Subject: Lockable guard for room thermostats

Hello,

We supply fittings to schools, clinics and rented offices. Visitors keep changing the room thermostat, and our customers pay for it. We need a clear thermostat guard that lets anyone read the display but lets only the key holder change the setting. We expect to sell 100,000 a year.

It must take thermostats up to 115 x 90 mm and 40 mm deep. Some are already on the wall. In new work the guard should carry the thermostat itself, with a neat light-coloured back over the hole in the wall and a way through for an 18 mm cable plug. Our installers use No. 6 wall screws. With the key out, the guard may be at most 210 mm wide, 195 mm high and 85 mm deep, and under 550 g without packing.

Room air has to reach the thermostat through at least 3,000 mm² of openings, some low and some high. A straight rod pushed through them must not touch it. When the guard is locked, nobody should be able to get at its fixings.

The locked guard has to hold against a 50 N pull anywhere on it, and its front must survive a 1.2 J knock from a 50 mm steel ball. Many will hang in sunny lobbies, and they must stay clear from the front and sides for ten years. Once unlocked, the guard has to come right out of the way without any tool but the key.

We are aiming at a works cost of 6.50 euros, lock included. We assume you have a normal plastics and light metalwork business behind you: machining, extrusion, presswork, moulding, sheet forming and a toolroom, with outside firms for plating, springs, locks, castings and fasteners.

Please send us a proposal.

Regards,
Purchasing

# The design

## What the brief turns into

- **Pull:** I design for 62 N, about a quarter above the 50 N asked. It may act at the lock or at one top corner, so each end must take all of it.
- **Knock:** I design for 1.36 J, treated as a steady 400 N on the middle of the front.
- **Room:** the thermostat's front stands up to 43 mm off the wall when it sits on a 3 mm back.
- **Cost:** at 100,000 a year, moulds pay for themselves. Extra pieces, handwork and moving mould parts are what to avoid.

## A ring on the wall and a box that leaves it

A fixed ring base goes round the thermostat, and a clear cover closes it. A separate plate closes the back in new work and is left out over an existing thermostat.

| Question | Chosen | Alternative | Why it loses |
|---|---|---|---|
| Air | Slots in the base, with an inner wall behind them | Slots straight into the thermostat's space | A level rod would hit the thermostat's side |
| Wall screws | Inside the base, under the cover | Ears outside | Fixings could be reached |
| Hinge | Cover hooks on tabs and lifts off | Pinned hinge | Needs a pin and knuckles, and the cover stays in the way |
| Lock | In the bottom wall | In the front | The cam would sit about 62 mm off the wall and the base ends at 33 mm, so a 29 mm tower would be needed |
| Cover material | UV-stabilised polycarbonate | Impact-modified acrylic | Cheaper, and slower to scratch and yellow, but the knock puts about 60 MPa in the front and it yields at 45 to 55 MPa |

The width follows from the inside out. Corner lugs leave 130 x 105 mm for the thermostat. The opening is 154 x 129 mm, and the inner wall brings that to 160 mm wide. A channel wide enough for the wall screws' heads, the outer wall and the cover's rim bring it to 190 mm. The outline is 190 x 166 mm and the depth 75 mm, which leaves about 26 mm of air in front of the deepest thermostat.

## Letting air in and rods out

There are 53 slots: 14 on each side, 13 at the top and 12 at the bottom. Each is 5.2 mm wide at the wall and ends 18 mm from it. Above the channel's 3 mm floor, each leaves about 15 x 4.8 mm, so the total is about 3,800 mm².

The inner wall is 33 mm high, 15 mm past the slots' ends. To clear it, a rod going straight in must rise at 55° or more, and one slanted sideways climbs as much on its way in. Either is then at least 65 mm off the wall at the edge of a 115 x 90 mm thermostat, well above its 43 mm front.

## A hinge with no pin

Three tabs, 12, 18 and 12 mm wide, stand about 4.5 mm above the base's top lip. Slots in the cover's top wall leave 4 x 4 mm straps, which hang behind the tabs.

The cover rocks on its top rim as it opens. If it rocked on the outer edge, a strap's inner corner would swing on a radius of √(4.2² + 4²) = 5.8 mm, and the gap between ledge and tab is only 4.6 mm. A 2.8 mm bevel moves the rocking edge inward. The radius is then √(1.4² + 4²) = 4.2 mm and the strap rolls clear. At 45° the cover lifts off. When it is shut, its bottom wall meets the lip after 0.3 mm of lift, so it can't be unhooked.

If one outer tab took all 62 N at its tip, the lip below it would be the weak section. Counting only 12 mm of its length at 2.07 mm thick, bending gives 62 × 4.7 / (12 × 2.07² / 6) = 34 MPa, and the direct pull adds 3 MPa. A pull at the cover's very corner levers that tab against the far edge with 62 × 190 / 169 = 70 N, which makes 41 MPa. The base's impact-modified acrylic yields at 45 to 55 MPa. The middle strap, taken as a simple beam, sees 62 × 19.2 / 4 / (4³ / 6) = 28 MPa, and the cover's polycarbonate yields at 60 to 65 MPa.

## A quarter turn that pulls the cover home

The lock is a bought cam lock with a 17 mm barrel. Its axis is 19.5 mm from the cover's rim, so its 21 mm clip clears the 8 mm lip by about 1 mm.

Its cam is ours, a flat steel hook that swings behind a 3 mm keeper in the base's bottom channel and laps it by 6 mm. The hook's tip lies further from the axis than its throat, so it draws in a cover that stands about 1 mm open. Once home it has 0.2 mm of play, which lets the key reach its stop.

At 62 N the hook's neck sees about 26 MPa before any notch effect, against a yield of 140 MPa. The keeper, counting 5 mm of its length, sees 62 × 6.8 / 4 / (5 × 3² / 6) = 14 MPa.

## Where the thickness goes

The cover's front and top are 4 mm thick, for the knock and the hinge. Its other walls are 2.5 mm. The front's extra 1.5 mm costs about 50 g and an estimated 18 s of cooling. Making every wall of cover and base 4 mm would add roughly 95 g more and pass the 550 g limit.

## Making the pieces

| Piece | Material | Process | What it asks of the shape |
|---|---|---|---|
| Cover | Clear polycarbonate, UV-stabilised | Injection moulded, polished steel, two slides | 3° draft; hinge slots and lock hole straight along their slides |
| Base | Clear acrylic, impact-modified | Injection moulded, no slides | Slots open to the rear in an 8° wall; ledge open behind the tabs; floor open behind the keeper |
| Wall plate | Pale grey-green HIPS | Injection moulded | Even wall, cored posts |
| Hook cam | DC01 steel, 2 mm | Blanked and pierced in one stroke, tumbled, zinc plated, yellow passivated | Flat, with rounded corners |

The cost aim decides the base's shape. Closed vent windows would need slides on all four sides; slots that run out through the rear edge need none. The base is annealed, because acrylic cracks under lasting stress. For the same reason no screw cuts a thread in it.

Bought parts are the five-wafer lock with key, its spring clip, an M3 x 5 cam screw with a locking patch, and four 3.5 x 13 mm tapping screws. Wall screws, anchors and a spare key are packed loose.

## Putting it together

1. Lay the plate into the base from behind and drive its four screws from the front.
2. Push the lock through the cover from outside and slide the clip on from inside.
3. Fit the cam and its screw.
4. Turn the key to open, hook the cover on, swing it shut and lock it.

On site, the base is screwed to the wall and the thermostat wired before the cover goes back on.

## Check against the brief

| Target | Verdict |
|---|---|
| Thermostat 115 x 90 x 40 mm | Met: 130 x 105 mm between the lugs |
| Existing or new installation, light back | Met: the plate carries the thermostat, whose screw holes the installer drills to suit, and is left out over an existing one |
| 18 mm cable plug | Met: 22 mm hole |
| No. 6 wall screws | Met: 3.9 mm holes |
| 210 x 195 x 85 mm | Met: 190 x 174 x 75 mm with the lock's head, key out |
| Under 550 g | Met: roughly 240 + 130 + 60 + 45 = 475 g, though over my own design figure of 430 g |
| 3,000 mm² of openings, low and high | Met: about 3,800 mm² |
| No straight rod touches the thermostat | Met |
| Fixings out of reach | Met: all under the locked cover |
| 50 N pull | To be tested at the lock and the cover's wall round it; by calculation the tabs, straps, keeper and hook hold 62 N, with at most 41 MPa in acrylic |
| 1.2 J knock | To be tested, with no margin by calculation: about 60 MPa in the front, against a yield of 60 to 65 MPa; see the first weak spot |
| Clear for ten years in sun | To be tested |
| Comes away with only the key | Met: lifts off at 45° |
| 6.50 euros | Not costed; the base without slides, the pinless hinge, the HIPS plate and the bought lock serve it, and the polycarbonate cover works against it; material, moulding times and the lock's price must be added up before release |

Weak spots, of which I accept only the last two:

- The knock has no margin by calculation. I estimate 64 MPa in the front at 400 N, and the 1.2 J asked still gives 64 × √(1.2 / 1.36) = 60 MPa. Polycarbonate's slow tensile yield is 60 to 65 MPa, and past it the front should stretch before it cracks, but sun makes it more brittle. A drop test on new and weathered covers must settle the knock, and a weathering test whether the cover needs a hard coat, which the model doesn't have, to stay clear for ten years. The guard can't be released before both. If a cover cracks in the drop test, its 4 mm front must be thickened, and the mass limit leaves about 75 g for that.
- The roots of the lugs and of the keeper's front face are sharp, and acrylic cracks from sharp corners. They need a radius before the mould is cut; it isn't in the model yet.
- Nothing holds the cover open; the hand has to lift it off.
- The lock deters tampering but won't resist tools.

design.py (build123d, millimetres) builds the pieces and their assembly, and ends with product, the parts list, where each made piece names the folder of its shop programs. Its other words: bodies: what moves as one, the first standing still; joins: how the copies of a body hold; joints: a tree, each at 0 in the pose drawn; after: joints that move first; holds_by: the pair that keeps a setting, or hand, or load; lifts_off: kept on by its weight, or free to be pulled out; flexible: thin and springy; stops: copies that meet at the end of a range; order: each copy with the way it comes from, and how far; show: about six seconds of the product at work; stands: false if it is held, hung or bolted down; mounted: what a wall, door or bench holds; comes_out: pulls right out; yearly: how many are made in a year; spec: the ratings, loads, sizes and flows of such a product; turn: leaves its place by turning.

FILE: design.py
"""Locking thermostat guard: a clear cover hooks on a vented ring base and is held shut by a cam lock."""
from math import cos, radians, sin, tan

from build123d import *


# The mouldings are built with x to the right, y up and z out of the wall.
WIDTH, HEIGHT, DEPTH, CORNER = 190, 166, 75, 13
WALL, PLAY, ROOT_R = 2.5, 0.3, 0.7
DRAFT, SHUT_OFF = 1, 3  # degrees: on plain faces, and where steel shuts on steel
RIM = 25  # level at which the cover lies on the ledge

# Cover
COVER_DRAFT, FRONT_R = 3, 5
CROWN_R = 900  # the front is slightly crowned from side to side
THICK_WALL = 4  # the front, which takes the knocks, and the top, which carries the hinge
TOP_DROP = THICK_WALL - WALL  # the top is thickened inward, and the base's top wall lies lower by as much
STRAP, SLOT_PLAY = 4, 0.6  # the strap between rim and hinge slot is narrower than its tab is high, so it stays hooked as it tilts
BEVEL_W, SWING = 2.8, 45  # the cover rocks on the edge of a bevel on its top rim, and past this angle rolls on over it

# Base
LIP_INSET, LIP_TOP = WALL + PLAY, 33
LEDGE_BACK, LEDGE_R = 22, 1.5
BASE_TAPER, FLOOR = 8, 3
OPEN_W, OPEN_H, OPEN_R = 154, 129, 2
INNER_WALL = 3  # as high as the lip, so that a straight tool through a vent misses the thermostat
VENT_W, VENT_PITCH, VENT_END, SIDE_VENTS = 5.2, 9, 18, 14
VENT_XS = [side * k * VENT_PITCH for side in (-1, 1) for k in range(2, 8)]  # places of the top and bottom vents
RIB, RIB_X, RIB_TOP = 2.2, 3.5 * VENT_PITCH, 24
LUG, LUG_R, LUG_BACK, LUG_FRONT = 12, 6.5, 17.5, 20
SCREW_GRID, MOUNT_GRID = (143, 120, 2, 2), (164, 138, 2, 2)
SCREW_HOLE = 3.9  # clearance for No. 6 screws
PAD_D, PAD_TOP = 12, 3.8
TABS = [(-74, 12), (0, 18), (74, 12)]  # middle and width of each hinge tab
TAB_BACK, TAB_FRONT = RIM + STRAP + SLOT_PLAY, LIP_TOP - 1  # the lip reaches past the slots and shuts them from inside
TAB_R, TAB_LEAD = 1.5, 1  # the sloped tip guides the strap in, and the round root wedges the rim against the ledge
KEEPER_X, KEEPER_W = 1.5, 12
KEEPER_BACK = 21
POCKET_X, POCKET_Y, POCKET_W, POCKET_H = 5.5, -71.9, 13, 7.5  # room for the hook behind the keeper

# Wall plate
PLATE_T, FLANGE_T, FLANGE_W = 2.8, 1.3, 1.5  # stepped edge
PLATE_SINK = 0.2  # the plate stands clear of the wall, so that the wall screws don't load the lugs
WIRE_HOLES = [(-9.5, -8.5, 22), (11.5, 13.5, 13)]  # x, y, diameter
GATE_MARK, GATE_PAD_D = (-9.5, 13.5, 12), 8
WELL_DEPTH, STUB_D = 0.8, 2.5  # the gate breaks off in a well behind the gate mark, so that its stub clears the wall
DIMPLES, DIMPLE_DEPTH = [GATE_MARK, (-57, 57, 4), (57, 57, 4)], 0.4
POST_D, POST_TOP = 7, LUG_BACK - PLATE_SINK
SCREW_L, PILOT_D, PILOT_DEPTH, POST_CORE_D = 13, 2.8, 11.5, 3.8
SCREW_D, SCREW_HEAD_D, SCREW_HEAD_H = 3.5, 6.6, 2.9

# The lock's pieces are built with the cover's outer face at z = 0, the key toward +z and the wall toward -y.
LOCK_LEVEL, LOCK_TURN = 44.5, 90
BARREL_D, BARREL_FLATS, BARREL_L, BARREL_END_D, BARREL_STEP = 17, 14, 10.5, 16.4, 6.5
HEAD_D, HEAD_NOSE_D, HEAD_H, HEAD_R = 22, 17, 9, 2
PLUG_D, PLUG_FACE_D, PLUG_FACE_T, TAIL_D, TAIL_FLATS = 11, 13, 1.5, 7, 5
CLIP_W, CLIP_L = 19, 21
CLIP_T, CLIP_BOW, CLIP_FOOT, CLIP_PRELOAD, CLIP_BARB, GROOVE_FLATS = 0.6, 1.5, 1.5, 0.25, 0.2, 12
KEY_T, BLADE_W, NECK_L, SHOULDER_L, BOW_W, BOW_L, BOW_R = 1.5, 4.5, 4.5, 4, 15, 20, 3
BLADE_L, WAFER_PITCH, KEY_CUTS = 15, 2.2, (0.6, 1, 0.4, 0.8, 1)  # depth of the cut for each wafer
CAM_SCREW_D, CAM_SCREW_L, CAM_SCREW_HEAD_D, CAM_SCREW_HEAD_H = 3, 5, 9, 0.8

# Hook cam
CAM_T, CAM_R, CAM_SEAT = 2, 8.25, BARREL_L + 0.2
CAM_BACK = CAM_SEAT + CAM_T
HOOK_W, HOOK_TIP, HOOK_THROAT, TAIL_PLAY = 7, 7.5, KEEPER_X - 2.5, 0.15
HOOK_PLAY, HOOK_EASE = 0.1, 0.4  # the hook clears the keeper and falls away toward its tip, so that the key reaches its stop freely
LOCK_TILT = radians(COVER_DRAFT)
HOOK_REACH = round((LOCK_LEVEL - KEEPER_BACK - CAM_SEAT * sin(LOCK_TILT)) / cos(LOCK_TILT) + HOOK_PLAY, 2)  # locked, the hook lies behind the keeper
CAM_OUTLINE = [  # corners as x, y, radius; the hook's straight inner edge draws the cover in as it turns
    (CAM_R, CAM_R, 8), (-CAM_R, CAM_R, 8), (-CAM_R, -HOOK_REACH - HOOK_W - 1, 10),
    (HOOK_TIP, -HOOK_REACH - HOOK_W + 1, 3), (HOOK_TIP, -HOOK_REACH - HOOK_EASE, 1.2),
    (HOOK_THROAT, -HOOK_REACH, 1.5), (HOOK_THROAT, -12, 4), (CAM_R, -5, 8)]

LOCK_SEAT = Pos(0, (LOCK_LEVEL - RIM) * tan(LOCK_TILT) - HEIGHT / 2, LOCK_LEVEL) * Rot(90 - COVER_DRAFT, 0, 0)
KEY_END = LOCK_SEAT * Pos(0, BOW_R - BOW_W / 2, HEAD_H + NECK_L + BOW_L)
ON_WALL = Pos(0, 0, -KEY_END.position.Y) * Rot(90, 0, 0)
ON_LOCK = ON_WALL * LOCK_SEAT
BASED = (Align.CENTER, Align.CENTER, Align.MIN)
HUNG = (Align.CENTER, Align.CENTER, Align.MAX)


def tapered(width, height, corner, start, end, draft, nose=0):
    """A block with round corners and these sizes at level start. It narrows toward level end, or widens
    if draft is negative; nose rounds the edges of its narrow end."""
    grow = max(0, -tan(radians(draft))) * abs(end - start)
    wide, narrow = (start, end) if draft > 0 else (end, start)
    with BuildPart() as block:
        with BuildSketch():
            RectangleRounded(width + 2 * grow, height + 2 * grow, corner + grow)
        extrude(amount=abs(end - start), taper=abs(draft))
        if nose:
            fillet(block.faces().sort_by(Axis.Z)[-1].edges(), nose)
    return Pos(0, 0, wide) * Rot(0, 0 if narrow > wide else 180, 0) * block.part


def inset_block(inset, start, end, draft, nose=0):
    """A tapered block so far inside the guard's outline. What lies inside the cover follows its thick top."""
    drop = TOP_DROP if inset else 0
    return Pos(0, -drop / 2) * tapered(WIDTH - 2 * inset, HEIGHT - 2 * inset - drop, CORNER - inset, start, end, draft, nose)


def opening(outset):
    """Width, height and corner radius, so far outside the base's opening."""
    return OPEN_W + 2 * outset, OPEN_H + 2 * outset, OPEN_R + outset


def double_d(diameter, flats):
    with BuildSketch() as shape:
        Circle(diameter / 2)
        Rectangle(flats, diameter, mode=Mode.INTERSECT)
        fillet(shape.vertices(), ROOT_R)
    return shape.sketch


def cover_body(inset=0, front_inset=0):
    with BuildPart() as body:
        add(inset_block(inset, RIM, DEPTH + 1, COVER_DRAFT))
        with Locations((0, 0, DEPTH - CROWN_R)):
            Cylinder(CROWN_R - front_inset, 2 * HEIGHT, rotation=(90, 0, 0), mode=Mode.INTERSECT)
        fillet(body.faces().sort_by(Axis.Z)[-1].edges(), FRONT_R - inset)
    return body.part


def rim_bevel(reach=WALL):
    """Cut from the top rim where it rocks on the ledge, so that the straps roll behind the tabs without jamming."""
    with BuildPart() as bevel:
        with BuildSketch(Plane.YZ):
            with Locations((HEIGHT / 2 - BEVEL_W, RIM)):
                Polygon((0, 0), (2 * THICK_WALL, 0), (THICK_WALL, THICK_WALL * tan(radians(SWING))), align=None)
        extrude(amount=WIDTH / 2 + reach, both=True)
        for x, width in TABS:  # the straps keep their full section, and swing into the ledge's gaps
            with Locations((x, HEIGHT / 2, 0)):
                add(tapered(width + 2, 4 * THICK_WALL, ROOT_R, RIM, LIP_TOP, -SHUT_OFF), mode=Mode.SUBTRACT)
    return bevel.part


def hinge_slots(reach=2 * THICK_WALL):
    with BuildPart() as slots:
        with BuildSketch(Plane.XZ.offset(-HEIGHT / 2)):
            for x, width in TABS:
                with Locations((x, RIM + STRAP)):
                    RectangleRounded(width + 2 * SLOT_PLAY, TAB_FRONT + SLOT_PLAY - RIM - STRAP, ROOT_R, align=(Align.CENTER, Align.MIN))
        extrude(amount=reach, both=True)
    return slots.part


def lock_hole(reach=2 * WALL):
    with BuildPart() as hole:
        with BuildSketch(Plane.XZ.offset(HEIGHT / 2)):
            with Locations((0, LOCK_LEVEL)):
                add(double_d(BARREL_D + 0.4, BARREL_FLATS + PLAY))  # double-D hole for a 17 x 14 cam lock
        extrude(amount=reach, both=True)
    return hole.part


def make_cover():
    with BuildPart() as cover:
        add(cover_body())
        add(cover_body(WALL, THICK_WALL), mode=Mode.SUBTRACT)
        add([rim_bevel(), hinge_slots(), lock_hole()], mode=Mode.SUBTRACT)
    return cover.part


def base_room():
    """All that is hollowed out of the base from the front: the air channel and the front of the opening."""
    with BuildPart() as room:
        add(inset_block(LIP_INSET + WALL, LEDGE_BACK, FLOOR, BASE_TAPER))
        add(inset_block(LIP_INSET + WALL, LEDGE_BACK, LIP_TOP, -DRAFT))
        add(tapered(*opening(INNER_WALL), 0, LIP_TOP, DRAFT), mode=Mode.SUBTRACT)  # inner wall
        fillet(room.faces().sort_by(Axis.Z)[0].edges(), ROOT_R)
        add(tapered(WIDTH, RIB, ROOT_R, 0, RIB_TOP, DRAFT), mode=Mode.SUBTRACT)  # side ribs
        with Locations((-RIB_X, HEIGHT / 2, 0), (RIB_X, HEIGHT / 2, 0)):  # top ribs
            add(tapered(RIB, HEIGHT / 2, ROOT_R, 0, RIB_TOP, DRAFT), mode=Mode.SUBTRACT)
        with Locations((KEEPER_X + KEEPER_W / 2, -HEIGHT / 2, 0)):  # keeper
            add(tapered(KEEPER_W, HEIGHT / 2, ROOT_R, RIB_TOP, 0, -SHUT_OFF), mode=Mode.SUBTRACT)
        with GridLocations(*MOUNT_GRID):  # seats of the wall screws
            Cone(PAD_D / 2 + 1, PAD_D / 2, PAD_TOP, align=BASED, mode=Mode.SUBTRACT)
        with BuildPart():
            add(tapered(*opening(0), LUG_BACK, LIP_TOP, -DRAFT))
            with GridLocations(OPEN_W, OPEN_H, 2, 2):  # corner lugs
                add(tapered(2 * LUG, 2 * LUG, LUG_R, LUG_BACK, LUG_FRONT, DRAFT), mode=Mode.SUBTRACT)
    return room.part


def ledge_gaps():
    """The ledge is open behind each tab, so that the tabs' backs mould without slides."""
    root, tip = HEIGHT / 2 - THICK_WALL - 2 * PLAY, HEIGHT / 2
    with BuildPart() as gaps:
        for x, width in TABS:
            with Locations((x, tip, 0)):
                add(tapered(width + 3, 4 * THICK_WALL, ROOT_R, LIP_TOP, 0, -SHUT_OFF))
        with BuildSketch(Plane.YZ) as back:
            Polygon((root - TAB_BACK * tan(radians(DRAFT)), 0), (tip + THICK_WALL, 0), (tip + TAB_LEAD, TAB_BACK + TAB_LEAD),
                    (tip - TAB_LEAD, TAB_BACK), (root, TAB_BACK), align=None)
            fillet(back.vertices().sort_by_distance((root, TAB_BACK, 0))[0], TAB_R)
        extrude(amount=WIDTH / 2, both=True, mode=Mode.INTERSECT)
    return gaps.part


def make_base():
    notch = LIP_INSET + WALL + (LEDGE_BACK - FLOOR) * tan(radians(BASE_TAPER)) + 1  # the vents run out through the floor's edge
    vent = tapered(VENT_W, 2 * notch, 2 * ROOT_R, 0, VENT_END, DRAFT, nose=ROOT_R)
    tab_height = THICK_WALL + WALL  # from inside the lip to the cover's top face
    with BuildPart() as base:
        add(inset_block(0, RIM, LEDGE_BACK, DRAFT, nose=LEDGE_R))  # ledge
        add(inset_block(LIP_INSET, LEDGE_BACK, 0, BASE_TAPER))  # outer wall
        add(inset_block(LIP_INSET, RIM, LIP_TOP, COVER_DRAFT))  # lip
        for x, width in TABS:
            with Locations((x, HEIGHT / 2 - tab_height / 2, 0)):
                add(tapered(width, tab_height, ROOT_R, TAB_BACK - TAB_R, TAB_FRONT, DRAFT))
        with BuildSketch(Plane.YZ), Locations((HEIGHT / 2, TAB_FRONT)):  # the tabs' tips are chamfered, so that the slots swing clear
            RegularPolygon(TAB_LEAD, 4)
        extrude(amount=WIDTH / 2, both=True, mode=Mode.SUBTRACT)
        add([base_room(), ledge_gaps()], mode=Mode.SUBTRACT)
        add(tapered(*opening(0), LUG_BACK, 0, -DRAFT), mode=Mode.SUBTRACT)
        add(tapered(*opening(FLANGE_W + PLAY), PLATE_SINK + FLANGE_T + PLAY, 0, -SHUT_OFF), mode=Mode.SUBTRACT)  # recess for the plate
        with Locations(*[(x, HEIGHT / 2 - TOP_DROP, 0) for x in [0, *VENT_XS]], *[(x, -HEIGHT / 2, 0) for x in VENT_XS]):
            add(vent, mode=Mode.SUBTRACT)
        with GridLocations(WIDTH, VENT_PITCH, 2, SIDE_VENTS):
            add(vent, rotation=(0, 0, 90), mode=Mode.SUBTRACT)
        with Locations((POCKET_X, POCKET_Y, 0)):
            add(tapered(POCKET_W, POCKET_H, 2 * ROOT_R, 0, KEEPER_BACK, DRAFT, nose=ROOT_R), mode=Mode.SUBTRACT)
        with Locations(*GridLocations(*MOUNT_GRID), *GridLocations(*SCREW_GRID)):
            Cylinder(SCREW_HOLE / 2, LUG_FRONT, align=BASED, mode=Mode.SUBTRACT)
    return base.part


def make_wall_plate():
    with BuildPart() as plate:
        add(tapered(*opening(FLANGE_W), 0, FLANGE_T, SHUT_OFF))
        add(tapered(*opening(0), FLANGE_T, PLATE_T, SHUT_OFF))
        with Locations((0, 0, PLATE_T)), GridLocations(*SCREW_GRID):  # posts
            Cone(POST_D / 2 + 0.15, POST_D / 2, POST_TOP - PLATE_T, align=BASED)
        fillet(plate.edges(Select.LAST).group_by(Axis.Z)[0], ROOT_R)
        with Locations((0, 0, POST_TOP)), GridLocations(*SCREW_GRID):  # drafted pilot holes with a lead-in
            Cone(PILOT_D / 2 - 0.06, PILOT_D / 2 + 0.06, PILOT_DEPTH, align=HUNG, mode=Mode.SUBTRACT)
            Cone(PILOT_D / 2, SCREW_D / 2, 0.5, align=HUNG, mode=Mode.SUBTRACT)
        with GridLocations(*SCREW_GRID):  # the posts are cored from behind
            Cone(POST_CORE_D / 2, PILOT_D / 2 + 0.2, POST_TOP - PILOT_DEPTH, align=BASED, mode=Mode.SUBTRACT)
        for holes, depth in (WIRE_HOLES, PLATE_T), (DIMPLES, DIMPLE_DEPTH):
            for x, y, diameter in holes:
                with Locations((x, y, PLATE_T)):
                    Hole(diameter / 2, depth)
        with Locations(GATE_MARK[:2]):
            Cylinder(GATE_PAD_D / 2, PLATE_T, align=BASED)
            Cone(GATE_PAD_D / 2, GATE_PAD_D / 2 - WELL_DEPTH, WELL_DEPTH, align=BASED, mode=Mode.SUBTRACT)
            Cylinder(STUB_D / 2, WELL_DEPTH, align=BASED)  # the stub at its longest
    return plate.part


def make_hook_cam():
    with BuildPart() as cam:
        with BuildSketch() as blank:
            Polygon(*[(x, y) for x, y, _ in CAM_OUTLINE], align=None)
            for x, y, radius in CAM_OUTLINE:
                fillet(blank.vertices().sort_by_distance((x, y, 0))[0], radius)
            add(double_d(TAIL_D + TAIL_PLAY, TAIL_FLATS + TAIL_PLAY), mode=Mode.SUBTRACT)  # keyed on the lock's 7 x 5 tail
        extrude(amount=CAM_T)
    return cam.part


def make_lock_barrel():
    with BuildPart() as barrel:
        Cone(HEAD_D / 2, HEAD_NOSE_D / 2, HEAD_H, align=BASED)
        fillet(barrel.edges().sort_by(Axis.Z)[-1], HEAD_R)
        for diameter, length in (BARREL_D, BARREL_STEP), (BARREL_END_D, BARREL_L):
            extrude(double_d(diameter, BARREL_FLATS), amount=-length)
        with Locations((0, 0, -WALL)), GridLocations(GROOVE_FLATS + BARREL_D, 0, 2, 1):  # grooves for the clip
            Box(BARREL_D, BARREL_D, CLIP_BOW + CLIP_T - CLIP_PRELOAD, align=HUNG, mode=Mode.SUBTRACT)
        with Locations((0, 0, HEAD_H)):
            CounterBoreHole(PLUG_D / 2 + 0.05, PLUG_FACE_D / 2 + 0.05, PLUG_FACE_T)
    return barrel.part


def make_lock_plug():
    with BuildPart() as plug:
        with Locations((0, 0, HEAD_H)):
            Cylinder(PLUG_FACE_D / 2, PLUG_FACE_T, align=HUNG)
            Cylinder(PLUG_D / 2, HEAD_H + CAM_SEAT, align=HUNG)
            Box(KEY_T + 0.2, BLADE_W + 0.2, BLADE_L, align=HUNG, mode=Mode.SUBTRACT)  # keyway
        with BuildSketch(Plane.XY.offset(-CAM_SEAT)):
            add(double_d(TAIL_D, TAIL_FLATS))
        extrude(amount=0.2 - CAM_T)  # the tail ends inside the cam, so that the screw clamps it
        with Locations((0, 0, -CAM_BACK)):
            Cylinder(CAM_SCREW_D / 2, CAM_SCREW_L + 1, align=BASED, mode=Mode.SUBTRACT)
    return plug.part


def make_lock_clip():
    span = CLIP_L / 2 - CLIP_FOOT
    with BuildPart() as clip:
        with BuildSketch(Plane.YZ):
            with BuildLine():
                for z in -WALL, -WALL - CLIP_T:
                    ThreePointArc((-span, z), (0, z - CLIP_BOW), (span, z))
                for heel, toe in (-span, -CLIP_L / 2), (span, CLIP_L / 2):  # flat feet spread the load on the cover
                    Polyline((heel, -WALL), (toe, -WALL), (toe, -WALL - CLIP_T), (heel, -WALL - CLIP_T))
            make_face()
        extrude(amount=CLIP_W / 2, both=True)
        with BuildSketch():
            RectangleRounded(CLIP_W, CLIP_L, 2)
            add(double_d(BARREL_D + 0.1, GROOVE_FLATS + 0.1), mode=Mode.SUBTRACT)
            Rectangle(GROOVE_FLATS - 2 * CLIP_BARB, CLIP_L, align=(Align.CENTER, Align.MIN), mode=Mode.SUBTRACT)  # the mouth closes behind the barrel
        extrude(amount=-BARREL_L, mode=Mode.INTERSECT)
    return clip.part


def make_key():
    tip, neck, end = HEAD_H - BLADE_L, HEAD_H + NECK_L, HEAD_H + NECK_L + BOW_L
    with BuildPart() as key:
        with BuildSketch(Plane.YZ) as blank:
            with BuildLine():
                Polyline((0, tip), (BLADE_W / 2, tip + 2), (BLADE_W / 2, neck), (BOW_W / 2, neck + SHOULDER_L), (BOW_W / 2, end), (0, end))
                mirror(about=Plane.YZ)
            make_face()
            fillet(blank.vertices().filter_by(lambda corner: corner.Y > HEAD_H and abs(corner.X) > 1), BOW_R)
            with Locations((0, end - 4)):  # eye for a ring
                RectangleRounded(3.5, 4.5, 1, mode=Mode.SUBTRACT)
            with Locations(*[(BLADE_W / 2 + 1.2 - cut, HEAD_H - k * WAFER_PITCH) for k, cut in enumerate(KEY_CUTS, 1)]):
                RegularPolygon(1.2, 4, mode=Mode.SUBTRACT)
        extrude(amount=KEY_T / 2, both=True)
    return key.part


def make_cam_screw():
    with BuildPart() as screw:
        Cylinder(CAM_SCREW_HEAD_D / 2, CAM_SCREW_HEAD_H, align=BASED)
        fillet(screw.edges().sort_by(Axis.Z)[-1], 0.6)
        Cylinder(CAM_SCREW_D / 2, CAM_SCREW_L, align=HUNG)
        with Locations((0, 0, CAM_SCREW_HEAD_H)), PolarLocations(0, 2, angular_range=180):  # cross recess
            Box(2.4, 0.6, 1.2, align=HUNG, mode=Mode.SUBTRACT)
    return screw.part


def make_plate_screw():
    with BuildPart() as screw:
        with BuildSketch(Plane.XZ):
            with BuildLine():
                Polyline((0, SCREW_HEAD_H), (0, -SCREW_L), (0.35, -SCREW_L), (SCREW_D / 2, 0.8 * SCREW_D - SCREW_L),
                         (SCREW_D / 2, 0), (SCREW_HEAD_D / 2, 0), (SCREW_HEAD_D / 2, SCREW_HEAD_H / 2))
                TangentArc((0, SCREW_HEAD_H), (SCREW_HEAD_D / 2, SCREW_HEAD_H / 2), tangent=(1, 0))
            make_face()
        revolve(axis=Axis.Z)
        with Locations((0, 0, SCREW_HEAD_H)), PolarLocations(0, 2, angular_range=180):  # cross recess
            Box(3.8, 0.8, 1.8, align=HUNG, mode=Mode.SUBTRACT)
        with Locations((0, 0, SCREW_HEAD_H)):  # slot
            Box(0.8, SCREW_HEAD_D, 1.2, align=HUNG, mode=Mode.SUBTRACT)
    return screw.part


if __name__ == "__main__":
    plate_screw = make_plate_screw()
    assembly = Compound(children=[
        ON_WALL * make_base(),  # Base-1
        ON_WALL * Pos(0, 0, PLATE_SINK) * make_wall_plate(),  # Wall plate-1
        *[ON_WALL * Pos(0, 0, LUG_FRONT) * place * plate_screw for place in GridLocations(*SCREW_GRID)],  # Plate screw
        ON_WALL * make_cover(),  # Cover-1
        ON_LOCK * make_lock_barrel(),  # Lock barrel-1
        ON_LOCK * make_lock_plug(),  # Lock plug-1
        ON_LOCK * make_key(),  # Key-1
        ON_LOCK * make_lock_clip(),  # Lock clip-1
        ON_LOCK * Pos(0, 0, -CAM_BACK) * make_hook_cam(),  # Hook cam-1
        ON_LOCK * Pos(0, 0, -CAM_BACK) * Rot(180, 0, 0) * make_cam_screw(),  # Cam screw-1
    ])

LOCK = "five-wafer cam lock 17 x 10.5, quarter turn, clip mounted, without cam, with key"

LOCK_AT, LOCK_OUT = ON_LOCK.position, Plane(ON_LOCK).z_dir
HINGE = {"at": (ON_WALL * Pos(0, HEIGHT / 2 - BEVEL_W, RIM)).position, "axis": [-1, 0, 0]}
M3 = {"d": CAM_SCREW_D, "pitch": 0.5}
product = {
    "name": "Locking thermostat guard",
    "yearly": 100000,

    "pieces": {
        "Base": {"folder": "base", "material": "acrylic", "finish": "clear"},  # an impact-modified grade, annealed after moulding
        "Cover": {"folder": "cover", "material": "polycarbonate", "finish": "clear"},  # a UV-stabilised grade, for the knock
        "Wall plate": {"folder": "wall_plate", "material": "HIPS", "finish": "#c4d0ce plastic"},
        "Hook cam": {"folder": "hook_cam", "material": "steel DC01", "finish": "#c2b070 zinc"},  # zinc with a yellow passivation
        "Plate screw": {"bought": f"TAPPING {SCREW_D}x{SCREW_L}", "finish": "brass"},
        "Lock barrel": {"bought": LOCK, "material": "zinc die-cast", "finish": "chrome", "grams": 17},
        "Lock plug": {"bought": LOCK, "material": "zinc die-cast", "finish": "chrome", "grams": 12,
                      "threads": [{"male": False, **M3, "from": [0, 0, -CAM_BACK], "to": [0, 0, CAM_SCREW_L + 1 - CAM_BACK]}]},
        "Key": {"bought": LOCK, "material": "brass", "finish": "brass", "grams": 4.5},
        "Lock clip": {"bought": "bowed retaining clip for a 17 mm cam lock", "material": "spring steel", "finish": "zinc steel", "grams": 0.8, "flexible": True},
        "Cam screw": {"bought": "wafer-head screw M3x5 with nylon locking patch", "material": "steel", "finish": "zinc steel", "grams": 0.6,
                      "threads": [{"male": True, **M3, "from": [0, 0, 0], "to": [0, 0, -CAM_SCREW_L]}]},
    },
    "bodies": {"base": ["Base-1"], "cover": ["Cover-1", "Lock barrel-1", "Lock clip-1"],
               "plug": ["Lock plug-1", "Hook cam-1", "Cam screw-1"], "key": ["Key-1"]},
    "joins": [["Lock clip-1", "Lock barrel-1", "clamp"]],
    "joints": [
        # A hook hinge without a pin or an open stop: the hand lifts the cover off; swung on to a right angle, it stays hooked
        {"name": "swing", "type": "hinge", "on": "base", "moves": "cover", **HINGE, "range": [0, SWING],
         "after": {"unlock": LOCK_TURN}, "lifts_off": True, "holds_by": "hand"},
        # The lock's own stops end the turn; its wafers hold the plug when the key is out, and drag on it when the key is in
        {"name": "unlock", "type": "hinge", "on": "cover", "moves": "plug", "at": LOCK_AT, "axis": -LOCK_OUT,
         "range": [0, LOCK_TURN], "holds_by": ["Lock plug-1", "Lock barrel-1"]},
        # The sprung wafers hold the key, and let it out only when locked
        {"name": "withdraw", "type": "slide", "on": "plug", "moves": "key", "at": LOCK_AT, "axis": LOCK_OUT,
         "range": [0, BLADE_L + 2], "comes_out": True, "holds_by": ["Key-1", "Lock plug-1"]},
    ],
    "stops": [{"joint": "swing", "at": 0, "between": ["Cover-1", "Base-1"]}],
    "order": [
        {"put": ["Base-1"]},
        {"put": ["Wall plate-1"], "from": [0, 1, 0], "travel": 30},
        {"put": [f"Plate screw-{k}" for k in range(1, 5)], "from": [0, -1, 0], "travel": 30},
        {"group": "lid", "steps": [
            {"put": ["Cover-1"]},
            {"put": ["Lock barrel-1", "Lock plug-1", "Key-1"], "from": LOCK_OUT, "travel": 25},
            {"put": ["Lock clip-1"], "from": -Plane(ON_LOCK).y_dir, "travel": 35},
            {"put": ["Hook cam-1"], "from": -LOCK_OUT, "travel": 15},
            {"put": ["Cam screw-1"], "from": -LOCK_OUT, "travel": 15}]},
        {"put": ["@lid"], "turn": {**HINGE, "angle": SWING}, "path": [[0, 0, 10], [0, -60, 0]]},  # hooked on with the lock open, and locked afterwards
    ],
    "show": [
        {"move": {"unlock": LOCK_TURN}, "seconds": 1}, {"move": {"swing": SWING}, "seconds": 1.3},
        {"move": {"swing": 0}, "seconds": 1.3}, {"move": {"unlock": 0}, "seconds": 1},
        {"move": {"withdraw": BLADE_L + 2}, "seconds": 0.7}, {"move": {"withdraw": 0}, "seconds": 0.7},
    ],
    "stands": False,
    "mounted": ["Base-1"],  # by four No. 6 screws and anchors, which are packed loose with the spare key and not drawn
    "spec": {"size": [191, 75, None], "grams": 430, "loads": [
        {"on": "Cover-1", "newtons": 62, "way": [0, -1, 0]},  # rated pull
        {"on": "Cover-1", "newtons": 400, "way": [0, 1, 0], "at": (ON_WALL * Pos(0, 0, DEPTH)).position}]},  # the rated knock of 1.36 J as a steady force
}
